We sell household goods online and want an entry-level small round robot vacuum that sweeps, sucks and wipes hard floors. Our buyers will not install an app, and one return costs us the margin on several sales.

1. Volume is 200,000 a year. Works cost, packed, should stay at or below 8 US dollars.
2. It must run under furniture with 60 mm of free height.
3. It ships in our stock carton, 190 × 190 × 70 mm inside, with room for padding. Loose accessories may lie on top. The robot weighs 350 g at most and survives 0.8 m parcel drops.
4. It picks up dust, hair, sand, crumbs and grains of rice from tile, laminate and wood, and crosses joints with a 1 mm step.
5. It cleans at least 12 mm beyond its own outline, for skirting boards.
6. It wipes a strip at least 70 mm wide with a cloth that the buyer changes by hand.
7. It travels at 0.2 m/s or more and gets away from walls and chair legs by itself.
8. It runs for 20 minutes on a charge.
9. It recharges within 3 hours from a 5 V, 0.5 A USB port through our standard lead, which ends in a 3.5 × 1.35 mm barrel plug. It must not drive off while plugged in. The battery must be cleared for air parcels (UN 38.3).
10. It holds 20 g of dirt, at least 45 ml, and is emptied without tools. Opening it takes 15 N at most.
11. A blocked moving part must not need a repair. The buyer must be able to clear hair from whatever rolls or sweeps without undoing a screw.
12. It has one on/off control and shows its charging state. The top needs one bright accent that reads in a thumbnail picture.

**Design reasoning**

## What the limits leave

The carton gives 190 mm. A body of 170 mm leaves 10 mm of padding on each side. Anything that cleans 12 mm beyond that outline would use up the padding, so the sweepers must come off for shipping.

The 350 g limit sets the walls. Shell with panel, lid, base and cup, with their small pieces, weigh about 180 g at 1.2 to 1.5 mm. At 2 mm they would gain roughly 70 g, and the sum of all pieces would go from about 320 g to 390 g. Loads are worked at 280 g, the mass aimed for, or 2.7 N.

## Choices weighed

| Question | Taken | Alternative | Why it loses |
|---|---|---|---|
| Steering | One pair of wheels in a free turret, driven through its pivot | Two geared motors, bump switches, controller | A second drive, switches and a program strain the 8 dollars |
| Sweepers | Two side brushes geared to the drive motor | A motor for each brush | Two more motors of 17 g, each with its circuit |
| Drive motor | Lying on the gearbox | Standing on it | 28.8 + 26.5 + panel 1.5 + knob 5.3 = 62 mm, over the 60 |
| Dirt duct | Narrows to 32 × 5 mm | As wide as the slot, 48 × 7 mm | A litre a second rises at only 3.1 m/s, too slow for coarse sand |
| Cloth | On a sprung plate | Stuck to the base | A thicker felt would lift the rear wheels |

## A turret that finds its own way out

The wheels are 16 mm across, with tyre centres 20 mm apart on one axle. The axle lies in a turret that turns freely on an upright 2 mm shaft. A pinion on the shaft drives a crown on the axle. While both tyres grip, the turret keeps its heading. At a wall one tyre slips and the pinion carries the turret round until the way is free. No wire crosses the pivot.

The reduction is 40/10 × 54/10 × 18/10 = 38.9. At 10,500 rpm the axle turns at 270 rpm, which gives 0.23 m/s.

About 1.1 N of the weight rests on the tyres. With friction of 0.55 they grip with 0.6 N. The pinion also twists the turret, with pull × 8/1.8 mm, so one tyre reaches its limit at a pull of about 0.4 N. Drag is estimated at 0.25 N.

The shaft needs 0.6 N × 8 mm / 1.8 = 2.7 mN·m for the wheels and about 2 mN·m for the brushes. The motor gives 0.7 × 21.6 × 0.6 = 9 mN·m there.

## Brushes that turn inward and pull off

A 20-tooth ring on the shaft drives a 60-tooth gear on each spindle, through two idler gears on the left and three on the right, the first of them shared. The brushes therefore turn against each other at 162 rpm and throw dirt toward the slot. Each carries eight tufts and sweeps a radius of 43.5 mm. Its centre is 59.2 mm from the robot's, so it reaches 17.7 mm past the body diagonally forward. Straight to the side it reaches 55 + 43.5 − 85 = 13.5 mm, which leaves 1.5 mm for bristles that bend back on the floor. Tufts 3 mm shorter would reach only 10.5 mm there. The tufts sit in a slit ring that snaps over a bead, holding with an estimated 20 N.

There is no slip clutch. A jam stalls the motor at 1.1 to 1.4 A and trips a resettable fuse.

## Lifting dirt into the cup

The slot's rim stands 2.2 mm above the floor. The duct climbs to a mouth 31 mm up, inside the cup, and from 11 mm up the air rises in it at 5.5 to 6.5 m/s. A hood on the filter frame turns the dirt down below the mouth, so no flap is needed.

A 35 mm impeller at 10,500 rpm has a tip speed of 19 m/s, good for about 200 Pa. It sits on a second motor of the same 130 size.

The cup holds about 2,770 mm² × 24.3 mm, less 13 ml for the duct's recess: a little over 50 ml. Two foam gaskets, squeezed from 2.2 to 1.5 mm, seal the dust well.

## A lid to stay shut in a parcel

Four sprung barbs hold the lid with an estimated 30 N. The gasket takes up 3 N of that. Lid, cup and filter together weigh 32 g, or 0.31 N, so they stay put up to about 85 times gravity. The carton leaves 15 mm in height; with half of it above the robot, a 0.8 m drop onto the lid brings at least 800/7.5 = 107 times, so the padding must bear on the lid itself. A straight pull of 30 N would be too much for the buyer. A notch at the rear lets a finger tilt the lid off its barbs a pair at a time, with an estimated 7 to 12 N.

## Cloth

The felt is 80 × 54 mm, 1 mm thick, and hangs on hook tape. Its corners are rounded to 18 mm and clear the brushes by 0.8 mm; at 10 mm the tufts would run 2 mm under it. Two springs of 0.04 N/mm, shortened by 4.5 mm, press it down with 0.36 N in all. The plate floats 1 mm up and 1 mm down. Felt of 1.5 mm would leave it only 0.5 mm upward, half the height of a joint's step.

## Cell, board and leads

The robot is rated at 3.2 W, or 0.86 A at 3.7 V. A 500 mAh cell of size 14500 lasts 35 minutes when new, which leaves room for ageing. Charging at 0.28 A stays within the USB port's limit.

One board carries a latching switch under the button, the charger, two lamps, and a transistor and fuse for each motor. Of these only the switch is in the model so far. The charging lead's 5 V holds both motors off; the charger's outputs would let them go when the cell is full or too warm. A port that is switched off or asleep gives no 5 V, and the robot could then drive off on its lead. A third contact in the socket, which the plug opens, must hold the motors off there too. Leads run through combs and forks to keyed plugs.

## Pieces and how they are made

At 200,000 a year nearly everything is injection moulded. Gates stay off gear teeth and bearing faces, and openings are formed where the mould's halves meet, so only a few tools need slides.

| Pieces | Material | Process |
|---|---|---|
| Base, shell, panel, lid, button, gearbox housings, fan plate and cover, filter frame, cloth plate | ABS | Moulded |
| Knob | ABS | Moulded, chrome plated |
| Light pipe | Acrylic | Moulded |
| Dust cup, idler wheels, brush hubs | PP | Moulded; hubs drilled for tufts |
| Crown, axle crown, idler gears, turret and its cover, drive wheels, bushes, brush seats | Acetal | Moulded |
| Pinions, shaft gear, brush gears, impeller | PA6 | Moulded |
| Tyres | TPE | Moulded |
| Turret shaft, axle, spindles | Steel C10C | Cut wire, knurled, nickel plated |
| Gaskets, cell pad; filter, cloth | Foam; felt | Die-cut |
| Cloth springs | Stainless 304 | Wound |
| Board | FR4 | Etched, soldered |
| Motors, cell, switch, sockets, plugs, tufts, hook tape, pins, washer, screws | Various | Bought |

Nylon runs on acetal in every gear mesh except those between two idler gears, where both are acetal.

## Assembly and service

Most of the robot builds upward on the base: gear tray with turret, brush gears, gear lid, motor and its cover, fan, board, cell. The idler wheels and brush seats are pushed in from below. The shell comes down with its panel already screwed on from beneath, and six screws from below close it. Axle, turret cover, brushes and cloth go on last, from underneath.

The buyer lifts out the cup, pulls off the brushes, peels off the cloth, and prises off the turret cover to free the axle. None of this needs a screw undone.

## Check against the brief

| Target | Verdict |
|---|---|
| 8 dollars | Not costed, which must be done before release. Turret steering, one motor for wheels and brushes, and no bump sensors serve it; 31 kinds of moulding and the floor sensors still to be added work against it |
| 60 mm free height | Met: 54 mm |
| Carton | Met: 170 of 190 mm across and 55 of 70 mm high with the cloth hanging, brushes off |
| 350 g | Not shown: 280 g aimed for, about 320 g as the estimated sum of the pieces, and sensors and a stronger fan come on top. The full design must be weighed, and lightened if it is over |
| 0.8 m drops | To be tested, with padding that holds the lid shut |
| Dust, hair, sand, crumbs | To be tested. Missed for crumbs thicker than 2.2 mm, which the slot's rim keeps out: the new slot must let them in from the front |
| Rice | Missed: the air hardly lifts it. It takes a narrower slot and duct as well as a stronger fan, sized together and tried with rice, at some cost in running time |
| 1 mm steps | To be tested: turret cover and brush seats clear 1.2 mm, and the cloth rises 1 mm, just the height of the step |
| 12 mm beyond the outline | Not shown: 55 + 43.5 − 85 = 13.5 mm straight to the side, 17.7 mm diagonally forward, but with straight bristles. If they bend back by more than 1.5 mm, tufts and cloth corners must be redrawn |
| 70 mm wiped, cloth changed by hand | Met: 80 mm, on hook tape |
| 0.2 m/s | Met by calculation: 0.23 m/s |
| Leaves walls and chair legs by itself | To be tested |
| 20 minutes | Met by calculation with the present fan: 35 minutes. The stronger fan must still leave 20 |
| 3 hours' charging | To be tested: 0.5/0.28 = 1.8 h plus the taper |
| Standard lead | To be tested: a plug handle too wide for the 6.4 mm port stops nearly 2 mm short of the socket. The handle must be measured, and the port widened if need be |
| Still while charging | Missed when the port is switched off or asleep, as the lead then carries no 5 V: the socket needs a third contact, which the plug opens. To be tested with a live port: the lead's 5 V must hold the motors off, also with the cell full or too warm |
| UN 38.3 | To be tested; the cell's supplier must show it |
| 20 g, 45 ml, no tools | Met: just over 50 ml |
| 15 N to open | To be tested: 7 to 12 N expected |
| Jams need no repair | To be tested: the drive's fuse resets. The fan's, of 0.6 A, trips only at about 1.2 A, which a stalled fan may not draw, so it must be chosen anew with the stronger fan |
| Hair cleared without screws | Met for brushes and drive wheels; to be tested for the rear wheels, whose axles must be pulled out past spring fingers |
| One control, charging lamps, accent | Met for the control: one button. The lamps are still to be drawn, under their light pipe. The accent is the chrome knob, 35 mm across, to be tried in a thumbnail |

Nothing senses stairs, so the buyer would have to block them, and one who forgets can send the robot down onto someone below. Floor sensors round the rim must brake the drive motor at an edge, not merely cut it, since the front tyres run only 28 mm behind the rim.

Two more weak spots stay open until the seller has answered. The route is random, so coverage depends on time: will that do? The button is the only stop, so a robot left on sets off when its lead is pulled, and runs on when lifted: may the leaflet ask buyers to switch it off first, or must a lift switch be added?

I have yet to draw the floor sensors, the stronger fan, the narrower slot and duct, the socket's third contact and the board's charger, lamps, transistors and fuses into the model that follows. All five hold up its release: the sensors because someone could be hurt, the others because the brief asks for what they bring.

design.py (build123d, millimetres) builds the pieces and their assembly, and ends with product, the parts list, where each made piece names the folder of its shop programs. Its other words: bodies: what moves as one, the first standing still; joins: how the copies of a body hold; joints: a tree, each at 0 in the pose drawn; after: joints that move first; holds_by: the pair that keeps a setting, or hand, or load; lifted: off the floor for this move; stops: copies that meet at the end of a range; couples: gears, screws, belts and cables; rolls: how it runs on the floor; springs: their two ends; cables: drawn only; order: each copy with the way it comes from, and how far; show: about six seconds of the product at work; comes_out: pulls right out; along: threaded on before the wire is fixed; limbs: a latch, tab or flap that bends as part of its piece; yearly: how many are made in a year; spec: the ratings, loads, sizes and flows of such a product; drives: what moves each axis; tools: tool points with their payload. Part 1 of 3:

FILE: design.py
"""Mini sweeping robot: a bump-and-go turret, two side brushes, a suction fan and a cloth. It faces -y."""

from functools import cache
from math import acos, atan2, cos, degrees, dist, hypot, pi, radians, sin, tan

from build123d import *


DRAFT, SHUT_DRAFT = 0.6, 3  # of a moulded face, and where the mould's halves shut on each other
WALL, THIN = 1.4, 1.2
BLEND, THIN_BLEND, RIB_BLEND = WALL / 2, THIN / 2, 0.4  # radii of inside corners
SIDES = (1, -1)
CUT = Mode.SUBTRACT

# Screws and pins
SCREW_D, PILOT_D, CLEAR_D, BOSS_D, HEAD_ROOM_D = 2.3, 1.9, 2.6, 5, 5  # tapping screw 2.3
PIN_D, RUN_D = 2, 2.15  # steel pin and its running bore
PRESS_D, HARD_PRESS_D = 1.96, 1.98  # pressed bores in nylon or acetal, and in ABS
# Every pressed seat that carries torque sits on a knurl, 0.1 over the shaft; the shafts are drawn smooth

# Shell
BODY_R, SHOULDER_R, SHELL_WALL = 85, 84.4, 1.5
SEAM_Z, SHOULDER_Z, CREST_Z, HEIGHT = 8.5, 46.8, 49.3, 54
PANEL_R, PANEL_Z, TOP_Z = 76.1, 47.2, 48.7
RIM_R, LEDGE_R = PANEL_R + 0.5, 74.5
DECK_Z, CEILING_Z = 45.7, 44.3  # deck under lid and panel
GROOVE_W, GROOVE_FOOT_X, GROOVE_TOP_X = 6.6, 79.3, 77.2
NOTCH_W = 14
RECESS_W, RECESS_R, RECESS_Z = 50, 83.1, 21  # the radius is at the sill; the wall leans in from there
VENTS, VENT_X, VENT_PITCH, VENT_W, VENT_TOP_Z = 7, -4, 5.7, 2.7, 43
SCREW_CIRCLE_R, SCREW_ANGLES, SIDE_SCREW = 78, (68, 112, -48, -109), (73, 3.5)
BODY_SEAT_Z, BODY_BOSS_Z, GUSSET_H = 13.5, 25, 6  # towers of the base meet the shell's bosses half way
PANEL_SCREWS = [(s * x, y) for x, y in ((27, -19), (68, 14), (36, -63)) for s in SIDES]
PANEL_BOSS_Z = 40.2
DECK_TAB_R = 4.5  # the deck round the front panel screws stays clear of the button's flange and collar

# Lid, knob, button, charging socket
LID_CORNER, LID_R, LID_GAP = (18, 30.5), 42, 0.6
LID_LIFT, LID_SKIRT_Z, LID_RESTS = 70, 43, [(0, -10.2), (55, 17), (-55, 17)]
DETENT_X, DETENT_W, DETENT_T, DETENT_TAPER, DETENT_BEND = 12, 11, 1.2, 8, 4.2
CATCH_Z, CATCH_GAP, BARB, BARB_ANGLE, BARB_PRELOAD = 36.2, 0.33, 0.7, 55, 0.04
KNOB, KNOB_D, RING_D, RING_DEPTH = (0, -43), 33, 40, 0.5
KNOB_SEAT_Z, KNOB_KEY, KNOB_KEYS = 46.7, (3.6, 1.1), 4
BUTTON, BUTTON_D, BUTTON_HOLE_D, BUTTON_FLANGE_D, BUTTON_TRAVEL, COLLAR_Z = (-35, -48), 16.4, 17.2, 19, 2.5, 45.5
LAMP, LAMP_D, LAMP_FLANGE_D, LAMP_Z = (0, -17), 3, 5, 35
JACK_ANGLE, JACK_Z, PORT_D = 75.5, 31.5, 6.4
JACK_R, JACK_W, JACK_L, JACK_D, JACK_NOSE, JACK_TAG = 76.7, 7, 9, 6, 4, (3, 1.8)  # barrel socket 3.5 x 1.35 behind the port

# Base
BASE_Z, FLOOR_Z, BAND_R, BEVEL, LIP_Z, LIP_PLAY, RIM_Z = 3.5, 4.8, 84.6, (2, 1), 11, 0.7, 2.2
SLOT, SLOT_L, SLOT_W = (0, 2), 48, 7
THROAT_Z, THROAT, RISER_Z, RISER = 11, (34, 5.5), 31, (32, 5)  # a litre a second rises at 5.5 to 6.5 m/s
BRUSHES, BRUSH_WELL_R, BRUSH_ROOF_Z = [(s * 55, -22) for s in SIDES], 21, 13
TURRET, TURRET_WELL_R = (0, -57), 19.2
IDLERS, IDLER_D, IDLER_W, POCKET_W, POCKET_L, IDLER_AXLE_L = [(s * 52, 44) for s in SIDES], 22, 7.5, 12, 25, 24
AXLE_SEAT_D, FINGER_X, FINGER_W, FINGER_T, NIB, NIB_Z = PIN_D + 0.04, 8.3, 3, 1, 0.3, 10  # spring fingers that keep an idler's axle in
GATE_PIP, DRAIN = (0, 48), (0, 40.5)
WIRE_FORKS, FORK_Z = [(-64, 14), (-33, 57), (52.5, 21)], 33

# Dust well, cup and filter
WELL, WELL_L, WELL_W = (0, 15), 92, 41.4
CUP_Z, CUP_L, NOOK_Z, SCALLOP_R, SCALLOP = 40, 84, 27.8, 40, 6
CUP_FOOT_Z, RAIL_X, RAIL_L = FLOOR_Z + 0.7, 32, 24  # the cup stands on two rails, which keep its gate off the floor
CLIP_W, CLIP_L, CLIP_LUG, HOOD_W, HOOD_Y = 8, 9, 1, 38, -8.5
FILTER_T, GRID_PITCH, FRAME_SKIRT = 1, 12, 5
GASKET_T, GASKET_W, GASKET_INSET, GASKET_GAP = 2.2, 3, 0.3, PANEL_Z - DECK_Z  # soft polyurethane foam, 4 kPa when squeezed by a third
WELL_TOP_Z = CEILING_Z - GASKET_GAP

# Motors and fan
MOTOR_D, MOTOR_FLATS, MOTOR_L, MOTOR_BOSS_D, MOTOR_BOSS_H, MOTOR_SHAFT_L, MOTOR_TAG_X = 20.1, 15.1, 25, 6.1, 1.6, 9, 6.6  # size 130
MOTOR_RPM, MOTOR_NM, MOTOR_STALL_NM, GEAR_EFFICIENCY = 10500, 0.0007, 0.0037, 0.6
FAN_Z, FAN_PLATE_Y, FAN_PLATE_W, INLET_D = (FLOOR_Z + WELL_TOP_Z) / 2, 38.5, 50, 17
IMPELLER_D, IMPELLER_Y, BLADES, BLADE_H = 35, 46.4, 7, 6
FAN_MOTOR_Y, FAN_POST_Z = 48.8, 27
FAN_SCREWS = [(s * 16, 52) for s in SIDES]
FAN_NIP, SADDLE_PLAY = 0.2, 0.1  # the screws draw the cover's ears down by the nip; play of its saddle round the motor's can

# Gearbox
MODULE, PRESSURE_ANGLE, BACKLASH, SHIFT = 0.5, 20, 0.1, 0.2
PINION_TEETH, CROWN_TEETH, WHEEL_TEETH, AXLE_TEETH = 10, 40, 54, 18
TAKEOFF_TEETH, IDLER_TEETH, BRUSH_TEETH = 20, 48, 60
FACE, PINION_L, HUB_D = 3, 4, 4.4
GATE_PAD, GATE_PAD_D, GATE_ROOM = (4.2, 0), 1.5, 0.55  # a pad on a gear's web takes the gate off the faces that run; room for a gate's stub
TRAY_Z, GEAR_Z, WHEEL_Z, GEAR_LID_Z, CASE_Z = 18.5, 20.4, 23.8, 27.4, 28.8
PIN_Z, PIN_L, PIN_BOSS_Z, CROWN_Z, CROWN_ROOF_Z, COVER_WALL = 19.4, 8, 26, 23.6, 40, 1.2
CASE_CORNERS = [(13, -74.5, 12), (73, -36.5, 16), (73, -4, 17), (47, -4, 12), (26, -20.5, 6)]  # x, y, radius; mirrored
CASE_SCREWS = [(s * 28.5, -24.5) for s in SIDES]
COVER_SCREWS = [(s * 32, -57.5) for s in SIDES]
PIN_FIT, PIN_ROOM, PIN_SLOT = 0.05, 0.35, 0.5  # play of the pins in the lid: where they locate it, where they don't, and along the slot
BUSH_D, BUSH_L, BUSH_FLANGE_D, BUSH_FLANGE_T, BUSH_RIBS = 4, 1.8, 6, 0.8, 8
FIRST_IDLER_ANGLE, REVERSER_ANGLE = 50, 165
MOTOR_STANDOFF = 15  # from the crown's axis to the motor's face

# Turret
TURRET_D, DOME_D, DOME_Z = 31, 16, 1.2
DRIVE_WHEEL_D, TYRE_W, WHEEL_RIM_D, WHEEL_X, WHEEL_FLANGE, WHEEL_BOSS = 16, 3, 12, 7.7, 0.9, 0.6
WHEEL_SLOT = (5.4, 15.4)  # the dome is opened by two slots, through which the wheels reach the floor
DOME_WALL, DOME_TOP_Z, DOME_BEAD = 1, 11.4, 0.45
TURRET_FLAT, TURRET_Z, TURRET_LEDGE_Z, TURRET_ROOF_Z = 7, 5.5, 9.6, 14.4
STIRRUP_X, STIRRUP_W, AXLE_PINION_Z, AXLE_PINION_L, PINION_PLAY = -1.9, 7.2, 11.15, 2.8, 0.15
AXLE_CROWN_W = 0.9  # width of the teeth
SHAFT_Z, SHAFT_L, AXLE_L, WASHER_T = 9.3, 19, 24, 0.3

# Brushes and cloth
SEAT_D, SEAT_FLANGE_D, SEAT_Z, SEAT_TOP_Z = 21, 30, 1.2, 11.8
SPINDLE_D, SPINDLE_Z, SPINDLE_L, SPINDLE_BOSS_D = 3, 3.5, 23, 6.4
HUB_Z, HUB_H, LUG_R, TUFT_GRIP = 1.5, 4.5, 19, 5.5
NOTCHES, KEY_W, KEY_H, KEY_R = 24, 2.7, 2, 11.3  # pointed keys find a notch at any angle
BEAD, BEAD_Z, BEAD_RISE = 0.45, 2.4, 0.3  # holds a brush with about 20 N, and lets it go when it is pulled
TUFTS, TUFT_D, TUFT_ROOT_R, TUFT_ROOT_Z, TUFT_L, TUFT_TIP_W, TUFT_DROOP = 8, 1.8, 12.7, 4.45, 31, 5.5, 15
BRUSH_ANGLES = (-10, 170)
CLOTH, CLOTH_W, CLOTH_L, CLOTH_R, CLOTH_T = (0, 40), 80, 54, 18, 1  # the corners clear the brushes
PATCH_W, PATCH_L, PATCH_T, PATCH_Y = 52, 6, 0.6, 22.5
PLATE_T, PLATE_RISE, PLATE_DROP, PLATE_WINDOW, SPINE_W = 0.9, 1, 1, (13, 10), 11  # the cloth floats up and down
SPRING_X, SPRING_D, SPRING_WIRE, SPRING_COILS, SPRING_L, SPRING_FREE = 30, 3.2, 0.2, 14, 8, 12.5  # 0.04 N a mm
LEG_X, LEG_Y, LEG_W, LEG_BARB, LEG_BEND, TOWER_Z = 33.5, 42, 4.4, 0.65, 3, 11.5

# Board and cell
BOARD, BOARD_W, BOARD_L, BOARD_T, BOARD_Z = (-45, -32), 30, 42, 1.6, 31.9
BOARD_HOLES, BOARD_HOLE_D, BOARD_CORNER, BOARD_ARM_W = [(1, -14), (0, 16.5)], 2.7, 2, 7
SWITCH_W, SWITCH_H, STEM_TOP, STEM, SWITCH_PITCH, SWITCH_HOLE_D = 8, 8, 12.5, (3, 2), (2.54, 5), 0.9
PLUG_X, PLUG_PITCH, PLUG_HOLE_D, PLUG_TOP = -11, 2, 0.75, 8  # JST PH
PLUGS = {"drive": (-14, 2), "cell": (-5.5, 3), "charge": (3, 2), "fan": (10.5, 2)}  # y on the board, poles
CELL, CELL_D, CELL_L, CELL_Z, PAD_T = (57, -20), 14.5, 52.5, 36.75, 1  # size 14500 with its protection
WIRE_D, CELL_WIRE_D = 0.9, 1.1  # 28 and 24 AWG
WIRE_COMBS, COMB_Y, COMB_W, COMB_Z = (-20, 4), -33, 11.4, 37


def toward(start, length, angle):
    return start[0] + length * cos(radians(angle)), start[1] + length * sin(radians(angle))


def bearing(start, end):
    return degrees(atan2(end[1] - start[1], end[0] - start[0]))


def centres(*teeth):
    return MODULE * sum(teeth) / 2


def between(idler, brush, side):
    """The place of the idler gear that meshes with another idler gear and with a brush gear."""
    a, b, c = centres(IDLER_TEETH, IDLER_TEETH), centres(IDLER_TEETH, BRUSH_TEETH), dist(idler, brush)
    return toward(idler, a, bearing(idler, brush) - side * degrees(acos((a * a + c * c - b * b) / (2 * a * c))))


def meshed(at, teeth, driver_at, driver_teeth, driver_angle):
    """The angle at which a gear's gap meets its driver's tooth."""
    line = bearing(driver_at, at)
    return line + 180 + 180 / teeth - (driver_angle - line) * driver_teeth / teeth


BODY_SCREWS = [*[toward((0, 0), SCREW_CIRCLE_R, angle) for angle in SCREW_ANGLES], *[(s * SIDE_SCREW[0], SIDE_SCREW[1]) for s in SIDES]]
LID_FRONT_Y, LID_SIDE_X = LID_CORNER[1] - LID_R, LID_CORNER[0] + LID_R
DETENTS = {  # place on the lid's edge, and the way that the barb points
    "front left detent": ((DETENT_X, LID_FRONT_Y), -90), "front right detent": ((-DETENT_X, LID_FRONT_Y), -90),
    "left detent": ((LID_SIDE_X, LID_CORNER[1]), 0), "right detent": ((-LID_SIDE_X, LID_CORNER[1]), 180),
}
SWITCH = (BUTTON[0] - BOARD[0], BUTTON[1] - BOARD[1])
BOARD_LAMP = (LAMP[0] - BOARD[0], LAMP[1] - BOARD[1])
BOARD_TOP_Z = BOARD_Z + BOARD_T
BOARD_SCREWS = [(BOARD[0] + x, BOARD[1] + y) for x, y in BOARD_HOLES]
BOARD_RESTS = [BUTTON, (BOARD[0] + PLUG_X - 2.5, BOARD[1])]
AXLE_Z = DRIVE_WHEEL_D / 2
TURRET_R = TURRET_D / 2 - DOME_WALL + 0.05
AXLE_CROWN_D = MODULE * AXLE_TEETH + 2 * AXLE_CROWN_W + 0.1
SPRING_Z = CLOTH_T + PLATE_T
FAN_COVER_Z = FAN_POST_Z + FAN_NIP
CROWN = toward(TURRET, centres(PINION_TEETH, WHEEL_TEETH), 180)
MOTOR_X, MOTOR_Z = CROWN[0] + MOTOR_STANDOFF, CASE_Z + MOTOR_FLATS / 2
CROWN_ROOT = MODULE * (PINION_TEETH / 2 + SHIFT + 1.2)  # from a pinion's axis to the root of its crown
FIRST_IDLER = toward(TURRET, centres(TAKEOFF_TEETH, IDLER_TEETH), FIRST_IDLER_ANGLE)
REVERSER = toward(FIRST_IDLER, centres(IDLER_TEETH, IDLER_TEETH), REVERSER_ANGLE)
IDLER_GEARS = [FIRST_IDLER, between(FIRST_IDLER, BRUSHES[0], 1), REVERSER, between(REVERSER, BRUSHES[1], -1)]
SHAFT_RATIO = CROWN_TEETH * WHEEL_TEETH / PINION_TEETH**2  # 21.6; to the wheels 38.9 (0.23 m/s), to the brushes 64.8 (162 rpm)


# ---------------------------------------------------------------- sketches and features

def lean(height, angle=DRAFT):
    return abs(height) * tan(radians(angle))


def outline(corners, plane=Plane.XY):
    """A polygon; a corner's third number is its radius."""
    with BuildSketch() as sketch:
        turn = sum(a[0] * b[1] - a[1] * b[0] for a, b in zip(corners, [*corners[1:], corners[0]]))
        Polygon(*[c[:2] for c in corners][:: 1 if turn > 0 else -1], align=None)
        for x, y, radius in (c for c in corners if len(c) == 3):
            fillet(sketch.vertices().sort_by_distance((x, y, 0))[0], radius)
    return plane * sketch.sketch


def oblong(width, length, radius=0, at=(0, 0)):
    with BuildSketch() as sketch, Locations(at):
        RectangleRounded(width, length, radius) if radius else Rectangle(width, length)
    return sketch.sketch


def stadium(length, width, at=(0, 0), grow=0):
    with BuildSketch() as sketch, Locations(at):
        SlotOverall(length + 2 * grow, width + 2 * grow)
    return sketch.sketch


def disc(diameter, at=(0, 0)):
    with BuildSketch() as sketch, Locations(at):
        Circle(diameter / 2)
    return sketch.sketch


def prism(sketch, start, end, angle=DRAFT, mode=Mode.ADD):
    """The sketch drawn from one height to another, narrowing by the draft angle."""
    root = Plane((0, 0, start), z_dir=(0, 0, end - start))
    with BuildPart() as drawn:
        extrude(Pos(0, 0, start) * sketch, abs(end - start), dir=root.z_dir)
        if angle:
            draft(drawn.faces() - drawn.faces().filter_by(Plane.XY), root, angle)
    return add(drawn.part, mode=mode)


def block(x0, x1, y0, y1, start, end, angle=DRAFT, mode=Mode.ADD):
    return prism(oblong(abs(x1 - x0), abs(y1 - y0), at=((x0 + x1) / 2, (y0 + y1) / 2)), start, end, angle, mode)


def turned(profile, spots=((0, 0),), mode=Mode.ADD):
    """A profile of (radius, height) turned about an upright axis at each spot."""
    with BuildPart() as body:
        revolve(outline(profile, Plane.XZ), Axis.Z)
    return add([Pos(x, y) * body.part for x, y in spots], mode=mode)


def posts(spots, diameter, start, end, angle=DRAFT, mode=Mode.ADD):
    """Round bosses that have the diameter at their end, and grow toward their start."""
    return turned([(0, start), (diameter / 2 + lean(end - start, angle), start), (diameter / 2, end), (0, end)], spots, mode)


def holes(spots, diameter, start, end, angle=0):
    return posts(spots, diameter, start, end, angle, CUT)


def webs(spots, angles, length, width, start, end, mode=Mode.ADD):
    """Ribs that tie bosses to the wall beside them."""
    with BuildPart() as web:
        block(0, length, -width / 2, width / 2, start, end, 0.5)
    return add([Pos(*at) * Rot(0, 0, angle) * web.part for at, angle in zip(spots, angles)], mode=mode)


def pilots(spots, mouth, floor):
    """Cored holes for tapping screws, with a lead-in."""
    way = 1 if floor > mouth else -1
    turned([(0, mouth), (SCREW_D / 2 + 0.05, mouth), (PILOT_D / 2, mouth + way * 0.5), (PILOT_D / 2 - lean(floor - mouth, 0.55), floor), (0, floor)], spots, CUT)


def bore(diameter, mouth, end, spots=((0, 0),)):
    """A seat for a pin or shaft, with a lead-in."""
    way = 1 if end > mouth else -1
    turned([(0, mouth), (diameter / 2 + 0.2, mouth), (diameter / 2, mouth + way * 0.3), (diameter / 2, end), (0, end)], spots, CUT)


def long_bore(diameter, low, high, spots=((0, 0),)):
    """A running bore, cored from both ends with draft."""
    mouth = diameter / 2 + lean((high - low) / 2, 0.55)
    turned([(0, low), (mouth, low), (diameter / 2, (low + high) / 2), (mouth, high), (0, high)], spots, CUT)


def blend(body, radius, z=None):
    """Rounds the sharp inside corners that lie at a height, or else those that stand upright."""
    sides = {}
    for face in body.faces():
        for edge in face.edges():
            heights = [(edge @ along).Z for along in (0, 0.5, 1)]
            upright = abs(heights[2] - heights[0]) > 0.95 * edge.length
            if upright if z is None else all(abs(height - z) < 0.001 for height in heights):
                sides.setdefault(edge, []).append(face.normal_at(edge @ 0.5))
    return fillet([edge for edge, normals in sides.items() if normals[0].cross(normals[-1]).dot(edge % 0.5) < -0.5], radius)


def rounded_prism(sketch, start, end, radius, angle=DRAFT, mode=Mode.ADD):
    """A prism with a radius round its far end."""
    with BuildPart() as body:
        prism(sketch, start, end, angle)
        fillet(body.faces().sort_by(Axis.Z, reverse=end < start)[-1].edges(), radius)
    return add(body.part, mode=mode)


def fork(width, centre, open_end, plane, angle=2):
    """A notch with a round bottom about its centre (u, v), open toward v = open_end."""
    (u, v), half = centre, width / 2
    mouth = half + lean(open_end - v, angle)
    with BuildSketch() as sketch:
        add(outline([(u - half, v), (u + half, v), (u + mouth, open_end), (u - mouth, open_end)]))
        add(disc(width, centre))
    return plane * sketch.sketch


def spur(teeth, shift=0.0, angle=0.0):
    """Involute teeth, the first at the angle."""
    pitch, alpha = MODULE * teeth / 2, radians(PRESSURE_ANGLE)
    base, root, tip = pitch * cos(alpha), pitch + MODULE * (shift - 1.2), pitch + MODULE * (shift + 0.95)

    def flank(radius, tooth, side):
        roll = acos(min(base / radius, 1))
        half = (pi / 2 + 2 * shift * tan(alpha)) / teeth - BACKLASH / 4 / pitch + tan(alpha) - alpha - tan(roll) + roll
        return toward((0, 0), radius, angle + 360 * tooth / teeth + side * degrees(half))

    start = max(base, root)
    radii = (start, (start + tip) / 2, tip)
    edges = []
    for k in range(teeth):
        edges += [Edge.make_three_point_arc(*[flank(r, k, side) for r in radii]) for side in SIDES]
        edges += [Edge.make_line(flank(tip, k, -1), flank(tip, k, 1)), Edge.make_line(flank(root, k, 1), flank(root, k + 1, -1))]
        edges += [Edge.make_line(flank(root, k, side), flank(start, k, side)) for side in SIDES if start > root]
    face = Face(Wire(edges))
    return face if face.normal_at().Z > 0 else -face


def crown_teeth(teeth, root_z, width):
    """Face teeth for the pinion, standing on root_z, with a gap on +x."""
    alpha, pitch = radians(PRESSURE_ANGLE), MODULE * PINION_TEETH / 2
    inner, high = MODULE * teeth / 2, 2.05 * MODULE

    def section(radius):
        rolling = radius * PINION_TEETH / teeth
        slope = acos(pitch * cos(alpha) / rolling)
        half = rolling * ((pi / 2 - 2 * SHIFT * tan(alpha)) / PINION_TEETH - tan(alpha) + alpha + tan(slope) - slope) - 0.01
        foot, top = (half + (CROWN_ROOT - h - rolling) * tan(slope) for h in (0, high))
        return outline([(-foot, root_z), (foot, root_z), (top, root_z + high), (-top, root_z + high)], Plane.YZ.offset(radius))

    with BuildPart() as tooth:
        loft([section(inner), section(inner + width)], ruled=True)
    add([Rot(0, 0, (k + 0.5) * 360 / teeth) * tooth.part for k in range(teeth)])


# ---------------------------------------------------------------- shell, panel, lid, knob, button

def side_groove(grow=0):
    """The groove down each side, or the wall behind it."""
    half, top = GROOVE_W / 2 + grow, CREST_Z + 1
    with BuildPart() as groove:
        profile = [(GROOVE_FOOT_X - grow, BASE_Z - 1), (GROOVE_FOOT_X - grow, SEAM_Z), (GROOVE_TOP_X - grow, PANEL_Z), (LEDGE_R, PANEL_Z), (LEDGE_R, top), (BODY_R + 3, top), (BODY_R + 3, BASE_Z - 1)]
        extrude(outline(profile, Plane.XZ), half + 2, both=True)
        block(LEDGE_R - 5, BODY_R + 5, -half - 0.3, half + 0.3, top, BASE_Z - 1, mode=Mode.INTERSECT)
        mirror(about=Plane.YZ)
    return groove.part


def rear_recess(grow=0):
    """The shallow recess round the vents, or the wall behind it."""
    half, top = RECESS_W / 2 + grow, CREST_Z + 1
    with BuildPart() as recess:
        block(-half - 0.3, half + 0.3, 60, BODY_R + 5, top, RECESS_Z - grow)
        holes([(0, 0)], 2 * (RECESS_R - grow - lean(top - RECESS_Z, SHUT_DRAFT)), RECESS_Z - 2, top, SHUT_DRAFT)
    return recess.part


@cache
def shell_skin():
    with BuildPart() as skin:
        turned([(0, SEAM_Z), (BODY_R, SEAM_Z), (SHOULDER_R, SHOULDER_Z, 0.8), (RIM_R + 1.6, CREST_Z), (RIM_R + 0.7, CREST_Z), (RIM_R + 0.1, TOP_Z), (RIM_R, PANEL_Z), (LEDGE_R, PANEL_Z), (LEDGE_R - 0.1, DECK_Z), (0, DECK_Z)])
        add([side_groove(), rear_recess()], mode=CUT)
        block(-NOTCH_W / 2, NOTCH_W / 2, LEDGE_R - 3, BODY_R + 3, CREST_Z + 1, DECK_Z, mode=CUT)
    return skin.part


def deck_window():
    """The deck is open over gearbox, board and cell."""
    with BuildSketch() as window:
        Circle(LEDGE_R - 0.6)
        add(outline([(-80, -12), (-43, -12, 4), (-33, -26, 4), (33, -26, 4), (43, -12, 4), (80, -12), (80, 80), (-80, 80)]), mode=CUT)
        with Locations(*PANEL_SCREWS[-2:]):
            Circle(DECK_TAB_R, mode=CUT)
    return window.sketch


def detent_places():
    return [Pos(*at) * Rot(0, 0, angle) for at, angle in DETENTS.values()]


def port_pin():
    """The charging port beside the vents."""
    with BuildPart() as pin:
        extrude(Plane.XZ.offset(-LEDGE_R - 2) * disc(PORT_D, (toward((0, 0), JACK_R + JACK_NOSE + 1, JACK_ANGLE)[0], JACK_Z)), -BODY_R / 2)
    return pin.part


@cache
def make_shell():
    inner_r, cup_z = BODY_R - SHELL_WALL, PANEL_BOSS_Z - WALL
    with BuildPart() as vent_wall:
        add(rear_recess(SHELL_WALL))
        for k in range(VENTS):
            x = VENT_X + (k - (VENTS - 1) / 2) * VENT_PITCH
            block(x - VENT_W / 2, x + VENT_W / 2, 70, BODY_R + 3, RECESS_Z - 3, VENT_TOP_Z, mode=CUT)
    with BuildPart() as catch:  # wall under which a detent of the lid hooks
        block(CATCH_GAP - 0.09, CATCH_GAP + 1.4, -DETENT_W / 2 - 1, DETENT_W / 2 + 1, CEILING_Z, CATCH_Z)
    with BuildPart() as way:
        block(-DETENT_T - 1.2, CATCH_GAP - 0.09, -DETENT_W / 2 - 0.8, DETENT_W / 2 + 0.8, DECK_Z, CEILING_Z, 0)
    with BuildPart() as room:
        turned([(0, SEAM_Z), (inner_r, SEAM_Z), (SHOULDER_R - SHELL_WALL, SHOULDER_Z - 1, BLEND), (RIM_R + 2.2, PANEL_Z + 0.3), (RIM_R + 1.6, PANEL_Z + 0.3), (RIM_R + 1.5, DECK_Z), (LEDGE_R + 1.4, DECK_Z), (LEDGE_R + 1.3, CEILING_Z), (0, CEILING_Z)])
        add([side_groove(SHELL_WALL), vent_wall.part], mode=CUT)
        uprights = room.edges().filter_by(lambda edge: edge.bounding_box().size.Z > SHOULDER_Z / 2 and abs(edge.center().Y) > 1)
        fillet(uprights.filter_by(lambda edge: hypot(edge.center().X, edge.center().Y) > inner_r - 1), BLEND)  # where grooves and recess meet the wall
        block(-NOTCH_W / 2 - SHELL_WALL, NOTCH_W / 2 + SHELL_WALL, LEDGE_R - 3, BODY_R + 3, CREST_Z, CEILING_Z, mode=CUT)
        holes(BODY_SCREWS, BOSS_D - 0.5, PANEL_Z + 1, BODY_BOSS_Z, 0.5)
        webs(BODY_SCREWS, SCREW_ANGLES, 10, 1.05, PANEL_Z + 1, PANEL_Z - GUSSET_H, CUT)
        webs(BODY_SCREWS[-2:], (0, 180), 10, 1.3, PANEL_Z + 1, BODY_BOSS_Z + 2, CUT)
    with BuildPart() as shell:
        add(shell_skin())
        add(room.part, mode=CUT)
        posts(PANEL_SCREWS, BOSS_D + 2.6, DECK_Z, cup_z)
        blend(shell, RIB_BLEND, CEILING_Z)
        pilots(BODY_SCREWS[:-2], BODY_BOSS_Z, DECK_Z + 0.6)  # cored up to the rim, so that it doesn't sink
        pilots(BODY_SCREWS[-2:], BODY_BOSS_Z, CEILING_Z)
        add([place * catch.part for place in detent_places()])
        add([*[place * way.part for place in detent_places()], port_pin()], mode=CUT)
        posts(LID_RESTS, 2, DECK_Z, PANEL_Z)
        holes([LAMP], LAMP_D + 0.3, DECK_Z, CEILING_Z)
        posts([toward((0, 0), JACK_R - JACK_L / 2, JACK_ANGLE)], 2, CEILING_Z, JACK_Z + JACK_W / 2 + 0.1)  # holds the socket down
        block(CELL[0] - 4, CELL[0] + 4, -4.5, -3.5, CEILING_Z, CELL_Z + CELL_D / 2)  # holds the cell down
        prism(deck_window(), DECK_Z + 1, CEILING_Z - 1, 0, CUT)
        prism(stadium(WELL_L, WELL_W, WELL), DECK_Z + 1, CEILING_Z - 1, 0, CUT)
        for s in SIDES:  # ribs behind the fan plate's top
            block(s * (FAN_PLATE_W / 2 - 8), s * (FAN_PLATE_W / 2 - 2), FAN_PLATE_Y + 0.1, FAN_PLATE_Y + 1.5, CEILING_Z, WELL_TOP_Z - 1.5, 4)
        # Sunk seats of the panel's screws
        holes(PANEL_SCREWS, BOSS_D + 0.1, PANEL_Z, PANEL_BOSS_Z, DRAFT)
        holes(PANEL_SCREWS, CLEAR_D, PANEL_BOSS_Z, cup_z)
    return shell.part


def lid_bay(grow=0):
    with BuildSketch() as bay:
        add(stadium(2 * (LID_CORNER[0] + LID_R), 2 * LID_R, (0, LID_CORNER[1]), grow))
        add(oblong(90, 50, at=(0, LID_CORNER[1] + 25)))
    return bay.sketch


def top_disc():
    turned([(0, PANEL_Z), (PANEL_R, PANEL_Z), (PANEL_R, TOP_Z - 0.4), (PANEL_R - 0.4, TOP_Z), (0, TOP_Z)])


def knob_keys(grow=0):
    with BuildSketch() as keys, PolarLocations((KNOB_D - KNOB_KEY[0]) / 2, KNOB_KEYS, 45):
        Rectangle(KNOB_KEY[0] + 2 * grow, KNOB_KEY[1] + 2 * grow)
    return keys.sketch


@cache
def make_top_panel():
    horn_y = 51
    with BuildPart() as panel:
        top_disc()
        prism(lid_bay(LID_GAP), PANEL_Z, TOP_Z, 0, CUT)
        prism(stadium(2 * (LID_CORNER[0] + LID_R), 2 * LID_R, (0, LID_CORNER[1]), LID_GAP + 0.5), TOP_Z, TOP_Z - 0.5, 45, CUT)
        block(-BODY_R, BODY_R, horn_y, BODY_R, PANEL_Z, TOP_Z, 0, CUT)  # the horns end in a land
        turned([(0, TOP_Z), (RING_D / 2, TOP_Z), (RING_D / 2 - 0.4, TOP_Z - RING_DEPTH), (0, TOP_Z - RING_DEPTH)], [KNOB], CUT)
        # Full wall under the ring, with the knob's sunk seat and key slots
        posts([KNOB], RING_D + 1, PANEL_Z, PANEL_Z - RING_DEPTH, 45)
        posts([KNOB], BOSS_D + 2.4, PANEL_Z, COLLAR_Z)
        holes([KNOB], BOSS_D + 0.2, TOP_Z, KNOB_SEAT_Z)
        holes([KNOB], CLEAR_D, COLLAR_Z, KNOB_SEAT_Z)
        prism(Pos(*KNOB) * knob_keys(0.08), TOP_Z, COLLAR_Z, 0, CUT)
        posts([BUTTON], BUTTON_HOLE_D + 2.2, PANEL_Z, COLLAR_Z)
        turned([(0, COLLAR_Z), (BUTTON_HOLE_D / 2, COLLAR_Z), (BUTTON_HOLE_D / 2 + 0.03, TOP_Z - 0.3), (BUTTON_HOLE_D / 2 + 0.3, TOP_Z), (0, TOP_Z)], [BUTTON], CUT)
        turned([(0, PANEL_Z), (LAMP_D / 2 + 0.3, PANEL_Z), (LAMP_D / 2 + 0.05, PANEL_Z + 0.3), (LAMP_D / 2 + 0.05, TOP_Z), (0, TOP_Z)], [LAMP], CUT)
        block(CELL[0] - 4, CELL[0] + 4, CELL[1] - 16.5, CELL[1] - 15.5, PANEL_Z, CELL_Z + CELL_D / 2)  # holds the cell down
        posts(PANEL_SCREWS, BOSS_D - 0.3, PANEL_Z, PANEL_BOSS_Z)
        pilots(PANEL_SCREWS, PANEL_BOSS_Z, PANEL_Z + 0.3)
    return panel.part


def lid_blade(profile):
    """An upright blade under the lid's edge. It tapers, and so swings clear in its slot when the lid is tilted up."""
    with BuildPart() as blade:
        extrude(outline(profile, Plane.XZ), DETENT_W, both=True)
        block(-10, 10, -DETENT_W / 2, DETENT_W / 2, PANEL_Z, CATCH_Z - 5, DETENT_TAPER, Mode.INTERSECT)
    return blade.part


@cache
def make_lid():
    """It lifts off by the notch at the rear, with 7 to 12 N. Its four detents hold 30 N against the gasket's 3."""
    face, tip, foot = 0.12, CATCH_GAP + BARB, CATCH_Z - 2.8
    ramp = [(x, CATCH_Z + BARB_PRELOAD + (CATCH_GAP - x) / tan(radians(BARB_ANGLE))) for x in (face, tip)]
    arm = [(-DETENT_T, PANEL_Z), (0, PANEL_Z), *ramp, (tip, CATCH_Z - 0.9), (-0.1, foot), (0.16 - DETENT_T, foot)]
    with BuildPart() as lid:
        top_disc()
        prism(lid_bay(), PANEL_Z, TOP_Z, 0, Mode.INTERSECT)
        with BuildPart():  # the skirt stiffens the lid under its gasket
            prism(stadium(WELL_L, WELL_W, WELL, -GASKET_INSET - 0.1), PANEL_Z, LID_SKIRT_Z, 1)
            prism(stadium(WELL_L, WELL_W, WELL, -GASKET_INSET - 1.2), LID_SKIRT_Z, PANEL_Z, 1, CUT)
        for s in SIDES:  # ribs locate it in the deck's opening, so that it can't slide off its detents
            posts([(s * DETENT_X, WELL[1] + WELL_W / 2 - 0.65), (s * (WELL_L / 2 - 0.7), WELL[1])], 0.9, PANEL_Z, LID_SKIRT_Z, 3)
        add([place * lid_blade(arm) for place in detent_places()])
    return lid.part


@cache
def make_gasket():
    with BuildPart() as gasket:
        extrude(stadium(WELL_L, WELL_W, grow=GASKET_W - GASKET_INSET + 0.05), GASKET_T)
        extrude(stadium(WELL_L, WELL_W, grow=-GASKET_INSET), GASKET_T, mode=CUT)
    return gasket.part


def make_light_pipe():
    """It shows the charging lamps in the panel; its flange lies between deck and panel."""
    with BuildPart() as pipe:
        posts([(0, 0)], LAMP_FLANGE_D, DECK_Z, PANEL_Z)
        posts([(0, 0)], LAMP_D - 0.2, DECK_Z, LAMP_Z, 0.55)
        posts([(0, 0)], LAMP_D, PANEL_Z, TOP_Z - 0.1)
    return pipe.part


def make_knob():
    radius, high, sunk = KNOB_D / 2, HEIGHT - TOP_Z + RING_DEPTH, KNOB_SEAT_Z - TOP_Z + RING_DEPTH
    with BuildPart() as knob:
        turned([(0, 0), (radius + 1, 0), (radius + 0.2, high - 0.5), (radius - 0.3, high), (0, high)])
        turned([(BOSS_D / 2, 0), (radius + 1 - THIN, 0), (radius + 0.3 - THIN, high - THIN, THIN_BLEND), (BOSS_D / 2 + 0.1, high - THIN, RIB_BLEND)], mode=CUT)
        posts([(0, 0)], BOSS_D - 0.05, 0, sunk, 1)
        pilots([(0, 0)], sunk, high - THIN)
        for key in knob_keys().faces():  # keep it from turning on its screw
            prism(key, high - THIN, sunk + 0.1)
    return knob.part


def make_button():
    """Its origin is on the top of the switch's stem."""
    stem_z, radius, dish = BOARD_TOP_Z + STEM_TOP, BUTTON_D / 2, 1
    top, flange, foot = TOP_Z + 0.1 - stem_z, COLLAR_Z - stem_z, SWITCH_H + BUTTON_TRAVEL - STEM_TOP
    with BuildPart() as button:
        with BuildSketch(Plane.XZ):
            with BuildLine():
                Polyline((0, top - dish), (0, foot), (2.8, foot), (2.9, top - dish - 1.1), (radius - 1.2, top - 1.3), (radius - 1.1, flange - 1), (BUTTON_FLANGE_D / 2, flange - 1),
                         (BUTTON_FLANGE_D / 2, flange), (radius, flange), (radius - 0.04, top - 0.3), (radius - 0.3, top), (radius - 0.7, top))
                TangentArc((0, top - dish), (radius - 0.7, top), tangent=(1, 0))
            make_face()
        revolve(axis=Axis.Z)
        prism(oblong(STEM[0] - 0.04, STEM[1] - 0.04), foot, 0, 0, CUT)  # grips the switch's stem, 3 x 2
    return button.part


# ---------------------------------------------------------------- base and idlers

def idler_hood(grow):
    """The pocket of an idler, or the hood over it."""
    half, top = POCKET_L / 2 + grow, IDLER_D + 1.3 + grow
    with BuildPart() as hood:
        extrude(outline([(-half, BASE_Z), (half, BASE_Z), (half - 0.3, top, 9 + grow), (0.3 - half, top, 9 + grow)], Plane.YZ), POCKET_W, both=True)
        prism(oblong(POCKET_W + 2 * grow, 2 * POCKET_L), BASE_Z, top + 1, 1, Mode.INTERSECT)
        fillet(hood.edges().filter_by(lambda edge: abs(edge.center().X) > 1 and edge.center().Z > FLOOR_Z), THIN_BLEND + grow)
    return hood.part


def axle_slot(z):
    """Half the width of the slot under an idler's axle."""
    return AXLE_SEAT_D / 2 + lean(IDLER_D / 2 - z, SHUT_DRAFT)


def axle_way():
    """The slot by which an idler's axle goes in: up to the nibs, and in the hood's walls up to its seat."""
    side = [*[(axle_slot(z), z) for z in (BASE_Z, NIB_Z - 1.2)], (PIN_D / 2 - NIB, NIB_Z)]
    with BuildPart() as seat:
        extrude(fork(AXLE_SEAT_D, (0, IDLER_D / 2), BASE_Z, Plane.YZ, SHUT_DRAFT), POCKET_W, both=True)
        prism(oblong(2 * FINGER_X - 1.2, POCKET_L), BASE_Z, IDLER_D, SHUT_DRAFT, Mode.INTERSECT)
    with BuildPart() as way:
        extrude(outline([*side, *[(-u, v) for u, v in reversed(side)]], Plane.YZ), IDLER_AXLE_L, both=True)
        prism(oblong(IDLER_AXLE_L + 0.9, POCKET_L), BASE_Z, NIB_Z, SHUT_DRAFT, Mode.INTERSECT)
        add(seat.part)
    return way.part


def axle_keepers():
    """At each end of an idler's axle two free fingers spring in under it, and a post stops it."""
    crest, end, half = PIN_D / 2 - NIB, IDLER_AXLE_L / 2 + 0.5, axle_slot(FLOOR_Z) + FINGER_T
    notch = [(crest, NIB_Z), (crest + 0.01, NIB_Z + 0.2), (crest + 0.41, NIB_Z + 0.6)]
    with BuildPart() as keepers:
        block(FINGER_X, FINGER_X + FINGER_W, -half, half, FLOOR_Z, notch[-1][1], SHUT_DRAFT)
        extrude(outline([*notch, *[(-u, v) for u, v in reversed(notch)]], Plane.YZ), end, mode=CUT)
        block(end, end + THIN, -2, 2, FLOOR_Z, IDLER_D / 2 + 1.5)
        mirror(about=Plane.YZ)
    return keepers.part


def riser(grow=0):
    """The air's way from the slot up into the cup, or the wall round it."""
    rows = [(FLOOR_Z + grow / 2, SLOT_L, SLOT_W), (THROAT_Z + grow / 2, *THROAT), (RISER_Z - grow / 2, *RISER)]
    sections = [Plane.XY.offset(z) * stadium(length, width, SLOT, grow) for z, length, width in rows]
    ends = [Plane.XY.offset(RIM_Z) * stadium(SLOT_L, SLOT_W, SLOT, grow + 0.03), Plane.XY.offset(RISER_Z) * stadium(*RISER, SLOT, grow / 2)]
    with BuildPart() as duct:
        loft([Plane.XY.offset(FLOOR_Z) * stadium(SLOT_L, SLOT_W, SLOT, grow + 0.02), *sections, ends[1]] if grow else [ends[0], *sections], ruled=True)
    return duct.part


def cloth_towers(wall=0):
    """The pockets of the cloth plate's springs and legs, or the walls round them; a leg hooks over the top."""
    inner, outer, half = SPRING_X - SPRING_D / 2 - 0.4 - wall, LEG_X + 0.25 + wall, LEG_W / 2 + 0.3 + wall
    neck = half - lean(SPRING_Z + SPRING_L - CLOTH_T, SHUT_DRAFT)  # follows the leg's taper
    with BuildPart() as towers:
        if wall:
            block(inner, outer, LEG_Y - half, LEG_Y + half, FLOOR_Z, TOWER_Z)
        else:
            block(inner, outer, LEG_Y - half, LEG_Y + half, BASE_Z, SPRING_Z + SPRING_L)
            block(LEG_X - PLATE_T - LEG_BARB - 0.2, outer - 0.09, LEG_Y - neck, LEG_Y + neck, SPRING_Z + SPRING_L, TOWER_Z)
        mirror(about=Plane.YZ)
    return towers.part

@cache
def make_base():
    lip_r, roof_r = BODY_R - SHELL_WALL - LIP_PLAY, BRUSH_WELL_R - 3.5
    foot = lean(WELL_TOP_Z - FLOOR_Z)
    bed_z, half = FAN_Z - MOTOR_FLATS / 2, MOTOR_D / 2 + 0.1
    with BuildPart() as well:
        prism(stadium(WELL_L, WELL_W, WELL, 1.1 + foot), FLOOR_Z, WELL_TOP_Z)
        prism(stadium(WELL_L, WELL_W, WELL), WELL_TOP_Z, FLOOR_Z, mode=CUT)
        extrude(fork(INLET_D + 6, (0, FAN_Z), WELL_TOP_Z, Plane.XZ.offset(-FAN_PLATE_Y)), 5, dir=(0, -1, 0), mode=CUT)
    with BuildPart() as cradle:  # of the fan motor
        block(-half - 1.5, half + 1.5, FAN_MOTOR_Y - 1.5, FAN_MOTOR_Y + MOTOR_L + 1.6, FLOOR_Z, FAN_Z - 3.5)
        block(-half - 0.05, half + 0.05, FAN_MOTOR_Y - 0.1, FAN_MOTOR_Y + MOTOR_L + 0.15, FAN_Z - 3.5, FLOOR_Z, mode=CUT)
        for y in (FAN_MOTOR_Y + 4, FAN_MOTOR_Y + 16):
            block(-half - 0.5, half + 0.5, y - 0.65, y + 0.65, FLOOR_Z, bed_z)
        blend(cradle, BLEND)
    with BuildPart() as stand:  # of the charging socket
        back = JACK_R - JACK_L
        block(JACK_R - 0.1, JACK_R + 1.6, -JACK_D / 2 - 1.7, JACK_D / 2 + 1.7, FLOOR_Z, JACK_Z + 2, 0.55)
        extrude(fork(JACK_D + 0.1, (0, JACK_Z), JACK_Z + 2, Plane.YZ.offset(JACK_R)), 2, both=True, mode=CUT)
        block(back - 1.7, back + 0.1, -JACK_W / 2, JACK_W / 2, FLOOR_Z, JACK_Z - 1, 0.55)
        block(back - 0.5, JACK_R + 0.5, -0.7, 0.7, FLOOR_Z, JACK_Z - JACK_W / 2, 0.55)
        blend(stand, BLEND)
    with BuildPart() as wire_fork:
        block(-3.2, 3.2, -0.8, 0.8, FLOOR_Z, FORK_Z, 0.5)
        block(-0.65, 0.65, -3.5, 3.5, FLOOR_Z, FORK_Z - 7)
        blend(wire_fork, RIB_BLEND)
        extrude(fork(2 * WIRE_D + 0.6, (0, FORK_Z - 3), FORK_Z, Plane.XZ), 2, both=True, mode=CUT)
    with BuildPart() as base:
        # Floor with wells, hoods, posts and ribs, each with a radius at its root
        posts([(0, 0)], 2 * (BAND_R - 1), BASE_Z + BEVEL[1], FLOOR_Z, 0)
        add([well.part, *[Pos(x, y) * idler_hood(THIN) for x, y in IDLERS]])
        posts([TURRET], 2 * (TURRET_WELL_R + THIN), FLOOR_Z, TRAY_Z)
        blend(base, BLEND, FLOOR_Z)
        turned([(0, FLOOR_Z), (BRUSH_WELL_R + 0.8, FLOOR_Z), (roof_r + 0.9, BRUSH_ROOF_Z + WALL, BLEND + WALL), (0, BRUSH_ROOF_Z + WALL)], BRUSHES)
        add([cradle.part, cloth_towers(THIN), Rot(0, 0, JACK_ANGLE) * stand.part, *[Pos(x, y) * wire_fork.part for x, y in WIRE_FORKS]])
        posts(CASE_SCREWS + COVER_SCREWS, BOSS_D - 0.3, FLOOR_Z, TRAY_Z)
        posts(FAN_SCREWS, BOSS_D - 0.3, FLOOR_Z, FAN_POST_Z)
        posts(BODY_SCREWS, HEAD_ROOM_D + 2.4, FLOOR_Z, BODY_SEAT_Z + WALL)
        blend(base, RIB_BLEND, FLOOR_Z)
        # Underside, band and lip
        turned([(0, BASE_Z), (BAND_R - BEVEL[0], BASE_Z), (BAND_R - 0.05, BASE_Z + BEVEL[1], 0.5), (BAND_R, SEAM_Z), (lip_r, SEAM_Z), (lip_r - 0.05, LIP_Z - 0.5), (lip_r - 0.3, LIP_Z), (lip_r - 1, LIP_Z), (lip_r - 1.1, FLOOR_Z, 0.3), (0, FLOOR_Z)])
        for s in SIDES:  # the side grooves run on through the band
            block(s * (GROOVE_FOOT_X - WALL), s * (lip_r - 0.5), -GROOVE_W / 2 - WALL, GROOVE_W / 2 + WALL, FLOOR_Z, SEAM_Z, 0)
            block(s * (GROOVE_FOOT_X - 2), s * BODY_R, -GROOVE_W / 2 - 2, GROOVE_W / 2 + 2, LIP_Z, SEAM_Z, 0, CUT)
            block(s * GROOVE_FOOT_X, s * (BODY_R + 1), -GROOVE_W / 2, GROOVE_W / 2, BASE_Z, SEAM_Z, mode=CUT)
        # Suction slot with its rim and riser
        prism(stadium(SLOT_L, SLOT_W, SLOT, THIN), BASE_Z, RIM_Z, 0)
        add(riser(THIN))
        add(riser(), mode=CUT)
        # Wells of the brushes, with the spindles' bearings
        turned([(0, BASE_Z), (BRUSH_WELL_R, BASE_Z), (roof_r, BRUSH_ROOF_Z, BLEND), (0, BRUSH_ROOF_Z)], BRUSHES, CUT)
        posts(BRUSHES, SPINDLE_BOSS_D, BRUSH_ROOF_Z, SEAT_TOP_Z + 0.2)
        posts(BRUSHES, SPINDLE_BOSS_D - 0.2, BRUSH_ROOF_Z + WALL, GEAR_Z - 0.1)
        blend(base, BLEND, BRUSH_ROOF_Z + WALL)
        bore(SPINDLE_D + 0.15, SEAT_TOP_Z + 0.2, GEAR_Z, BRUSHES)
        # Well of the turret
        posts([TURRET], 2 * (TURRET_WELL_R + THIN + 0.1), BASE_Z, RIM_Z + 0.5)
        holes([TURRET], 2 * TURRET_WELL_R, RIM_Z, TRAY_Z, DRAFT)
        # Pockets of the idlers; the axle bears in the hood's walls
        add([Pos(x, y) * axle_keepers() for x, y in IDLERS])
        corners = [(x + s * (POCKET_W / 2 - 0.5), y + POCKET_L / 2 - 0.5) for (x, y), s in zip(IDLERS, SIDES)]
        webs(corners, [bearing((0, 0), at) for at in corners], lip_r - 0.6 - hypot(*corners[0]), 4, FLOOR_Z, LIP_Z)
        add([Pos(x, y) * cutter for x, y in IDLERS for cutter in (idler_hood(0), axle_way())], mode=CUT)
        # Screw seats
        posts(BODY_SCREWS, BOSS_D - 0.3, BODY_SEAT_Z + WALL, BODY_BOSS_Z)
        webs(BODY_SCREWS, SCREW_ANGLES, lip_r - 0.5 - SCREW_CIRCLE_R, HEAD_ROOM_D + 1, FLOOR_Z, LIP_Z)
        webs(BODY_SCREWS[-2:], (0, 180), GROOVE_FOOT_X - 0.5 - SIDE_SCREW[0], HEAD_ROOM_D, FLOOR_Z, SEAM_Z)
        holes(BODY_SCREWS, HEAD_ROOM_D, BASE_Z, BODY_SEAT_Z, 1)
        holes(BODY_SCREWS, CLEAR_D, BODY_SEAT_Z, BODY_BOSS_Z, 0.55)
        pilots(CASE_SCREWS + COVER_SCREWS, TRAY_Z, FLOOR_Z)
        pilots(FAN_SCREWS, FAN_POST_Z, FAN_POST_Z - 8)
        holes(FAN_SCREWS, 2.2, BASE_Z, FAN_POST_Z - 11, 1)
        for s in SIDES:  # rails under the dust cup and ribs behind the fan plate
            prism(oblong(1, RAIL_L, at=(s * RAIL_X, WELL[1])), FLOOR_Z, CUP_FOOT_Z, 5)
            block(s * 14 - 0.6, s * 14 + 0.6, FAN_PLATE_Y + 0.05, FAN_PLATE_Y + 4, FLOOR_Z, FLOOR_Z + 4)
            block(s * (FAN_PLATE_W / 2 + 0.15), s * (FAN_PLATE_W / 2 + 1.5), FAN_PLATE_Y - 2.2, FAN_PLATE_Y + 1.5, FLOOR_Z, FLOOR_Z + 8)
        add(cloth_towers(), mode=CUT)
        posts([GATE_PIP], 4, BASE_Z, RIM_Z, 10)
        holes([DRAIN], 2.5, BASE_Z, FLOOR_Z)
    return base.part


def make_idler_wheel():
    radius, half, hub = IDLER_D / 2, IDLER_W / 2, POCKET_W / 2 - 0.5
    side = [(RUN_D / 2, hub), (HUB_D / 2, hub), (HUB_D / 2 + 0.1, 0.7), (radius - 2, 0.7), (radius - 1.9, half), (radius - 0.7, half)]
    with BuildPart() as wheel:
        with BuildSketch(Plane.XZ):
            with BuildLine():
                Polyline(*[(r, -z) for r, z in reversed(side)], *side)
                ThreePointArc(side[-1], (radius, 0), (side[-1][0], -half))
            make_face()
        revolve(axis=Axis.Z)
    return wheel.part


# ---------------------------------------------------------------- dust cup, filter and fan

def cup_outline(inset=0):
    """Its scallop lets the air down to the fan, and its flat ends leave room for the frame's clips."""
    with BuildSketch() as sketch:
        add(stadium(WELL_L - 1, WELL_W - 1, grow=-inset))
        add(disc(2 * (SCALLOP_R + inset), (0, (WELL_W - 1) / 2 - SCALLOP + SCALLOP_R)), mode=CUT)
        fillet(sketch.vertices().filter_by(lambda v: v.Y > 0).sort_by(lambda v: abs(v.X))[:2], 6 - inset)
        Rectangle(CUP_L - 2 * inset, 2 * WELL_W, mode=Mode.INTERSECT)
        fillet(sketch.vertices().sort_by(lambda v: abs(v.X))[-4:], 6 - inset)
    return sketch.sketch


def cup_nook(grow=0):
    """The recess in the cup's front in which the riser stands, or the wall round it."""
    rows = [(0, SLOT_L, SLOT_W), (NOOK_Z - CUP_FOOT_Z + grow, *RISER)]
    with BuildPart() as nook:
        loft([Plane.XY.offset(z) * oblong(length + 2 * (2.2 + grow), width + 2 * (12 + grow), 4 + grow, (0, SLOT[1] - WELL[1] - 10)) for z, length, width in rows])
    return nook.part


@cache
def make_dust_cup():
    """It holds 54 ml below the riser's mouth."""
    high, roof, mouth, slot = CUP_Z - CUP_FOOT_Z, NOOK_Z - CUP_FOOT_Z, RISER_Z - CUP_FOOT_Z, (0, SLOT[1] - WELL[1])
    with BuildPart() as room:
        prism(cup_outline(THIN), high, THIN, 0.8)
        add(cup_nook(THIN), mode=CUT)
        prism(stadium(*RISER, slot, THIN + 1.1), roof, mouth - 0.6, 1, CUT)
    with BuildPart() as cup:
        prism(cup_outline(), high, 0, 0.8)
        for s in SIDES:  # lugs under which the frame's clips catch
            block(s * (CUP_L / 2 - 0.5), s * (CUP_L / 2 + CLIP_LUG), -CLIP_W / 2, CLIP_W / 2, high, high - CLIP_L, 0.8)
        add([room.part, cup_nook()], mode=CUT)
        loft([Plane.XY.offset(z) * stadium(*RISER, slot, THIN + play) for z, play in ((roof, 0.8), (roof + 0.7, 0.2), (mouth, 0.15))], ruled=True, mode=CUT)
    return cup.part


def clip_blade(profile):
    """A blade at each end of the filter frame; the profile starts from the cup's end."""
    with BuildPart() as blade:
        extrude(outline([(CUP_L / 2 + x, z) for x, z in profile], Plane.XZ), CLIP_W, both=True)
        block(0, CUP_L, -CLIP_W / 2, CLIP_W / 2, WALL, -2 * CLIP_L, SHUT_DRAFT, Mode.INTERSECT)
        mirror(about=Plane.YZ)
    return blade.part


def clip_windows():
    """The room over the clips' barbs."""
    barb_z = -0.45 - CLIP_L
    return clip_blade([(0.1 - lean(WALL - barb_z, SHUT_DRAFT), WALL), (CLIP_LUG + 0.22, WALL), (CLIP_LUG + 0.05, 0.15 - CLIP_L), (CLIP_LUG - 0.65, barb_z), (0.1, barb_z)])


def hood_outline(grow=0):
    return oblong(HOOD_W + 2 * grow, 20 + 2 * grow, 2 + grow, (0, HOOD_Y - 10))


def hood_wedge(grow, rise):
    """The hood over the riser, which throws the dirt back into the cup, or the hollow in its top."""
    front = 2 * THIN - 0.4 - grow - WELL_W / 2
    with BuildPart() as wedge:
        extrude(outline([(front, rise + 0.2 - FRAME_SKIRT), (HOOD_Y, rise), (HOOD_Y, 2 * WALL), (front + 0.2 * grow, 2 * WALL)], Plane.YZ), HOOD_W, both=True)
        prism(hood_outline(grow), WALL, -FRAME_SKIRT, 1, Mode.INTERSECT)
    return wedge.part


@cache
def make_filter_frame():
    """Its clips hold the cup, 0.3 N when full, with 2.5 N or more, so the grip lifts both. Upside down, they keep the lid open."""
    back, foot = CLIP_LUG + 1.2, -CLIP_L - 2.4
    with BuildSketch() as windows:
        add(cup_outline(4.4))
        add(hood_outline(2), mode=CUT)
        with GridLocations(GRID_PITCH, 0, 6, 1):
            Rectangle(WALL, WELL_W, mode=CUT)
        with Locations((0, -2)):
            Rectangle(WELL_L, WALL + 0.4, mode=CUT)
    with BuildPart() as frame:
        prism(cup_outline(THIN + 0.05), 0, -FRAME_SKIRT, 0.8)  # plugs the cup, so that no air passes the filter by
        prism(cup_outline(2 * THIN - 0.1), -FRAME_SKIRT, 0, 0.8, CUT)
        extrude(cup_outline(), WALL)
        extrude(oblong(CUP_L + 2 * back + 0.4, CLIP_W + 3.4, 1), WALL)
        extrude(windows.sketch, WALL, mode=CUT)
        add(hood_wedge(0, 0))
        add(hood_wedge(-THIN, WALL), mode=CUT)
        add(clip_blade([(0.4, 0), (back, 0), (back - 0.15, foot), (CLIP_LUG + 0.1, foot), (CLIP_LUG - 0.62, -0.85 - CLIP_L), (CLIP_LUG - 0.65, -0.45 - CLIP_L)]))
        add(clip_windows(), mode=CUT)
        block(-GRID_PITCH, GRID_PITCH, -2.65, -1.35, WALL, PANEL_Z - 0.4 - CUP_Z)  # grip
    return frame.part


def make_filter():
    with BuildPart() as sheet:
        extrude(cup_outline(2 * THIN + 0.25), FILTER_T)
        extrude(hood_outline(0.25), FILTER_T, mode=CUT)
    return sheet.part


@cache
def make_fan_plate():
    """The inlet with its guard, and two guide walls; the axis is z, the back face z = 0."""
    half, well_y = FAN_Z - FLOOR_Z, WELL[1] + WELL_W / 2 + 1.1
    top_t = FAN_PLATE_Y - well_y
    with BuildSketch() as inlet:
        Circle(INLET_D / 2)
        with GridLocations(6, 0, 2, 1):
            Rectangle(1, INLET_D + 1, mode=CUT)
    with BuildSketch() as guide:
        tongue = IMPELLER_D / 2 + 1.7
        SlotArc(Edge.make_three_point_arc(*[toward((0, 0), r, a) for r, a in ((tongue, -62), (tongue + 1.5, -25), (tongue + 4.5, 15))]), 1.3)
    with BuildPart() as plate:
        extrude(outline([(-half, 0), (half, 0), (half, -top_t), (-half, lean(2 * half) - top_t)], Plane.YZ), FAN_PLATE_W / 2, both=True)
        chamfer(plate.faces().sort_by(Axis.Y)[0].edges().sort_by(Axis.Z)[0], BLEND)  # clears the root of the dust well
        extrude(inlet.sketch, -2, mode=CUT)
        for angle in (0, 180):
            prism(Rot(0, 0, angle) * guide.sketch, 0, IMPELLER_Y - FAN_PLATE_Y)
        blend(plate, THIN_BLEND, 0)
    return plate.part


@cache
def make_impeller():
    """Its blades trail; it gives about 200 Pa, or a litre a second through the filter."""
    radius = IMPELLER_D / 2
    with BuildSketch() as blade:
        SlotArc(Edge.make_three_point_arc(*[toward((0, 0), r, a) for r, a in ((7, 0), (12, 15), (radius - 0.8, 32))]), 1.1)
    with BuildPart() as impeller:
        posts([(0, 0)], IMPELLER_D, 0, THIN, 0)
        for k in range(BLADES):
            prism(Rot(0, 0, k * 360 / BLADES) * blade.sketch, THIN, THIN + BLADE_H)
        posts([(0, 0)], HUB_D, THIN, BLADE_H + 0.6, 3)
        bore(PRESS_D, 0, BLADE_H + 0.6)
    return impeller.part


def fan_saddle(wall=0):
    """The room of the fan motor's can, or the wall over it."""
    axis_z, run_out = FAN_Z - FAN_COVER_Z, 0 if wall else 2
    with BuildPart() as saddle:
        extrude(Plane.XZ * disc(MOTOR_D + 2 * (SADDLE_PLAY + wall), (0, axis_z)), MOTOR_L, both=True)
        block(-MOTOR_D, MOTOR_D, -4 - run_out, 14 + run_out, 0, axis_z + MOTOR_FLATS / 2 + wall, SHUT_DRAFT, Mode.INTERSECT)
    return saddle.part


def make_fan_cover():
    """Its saddle centres the motor, and its ears spring down onto their posts and press the motor on its bed."""
    with BuildPart() as cover:
        extrude(stadium(2 * FAN_SCREWS[0][0] + 7, 7), WALL)
        add(fan_saddle(WALL))
        blend(cover, BLEND, WALL)
        add(fan_saddle(), mode=CUT)
        holes([(x, 0) for x, _ in FAN_SCREWS], CLEAR_D, 0, WALL)
    return cover.part
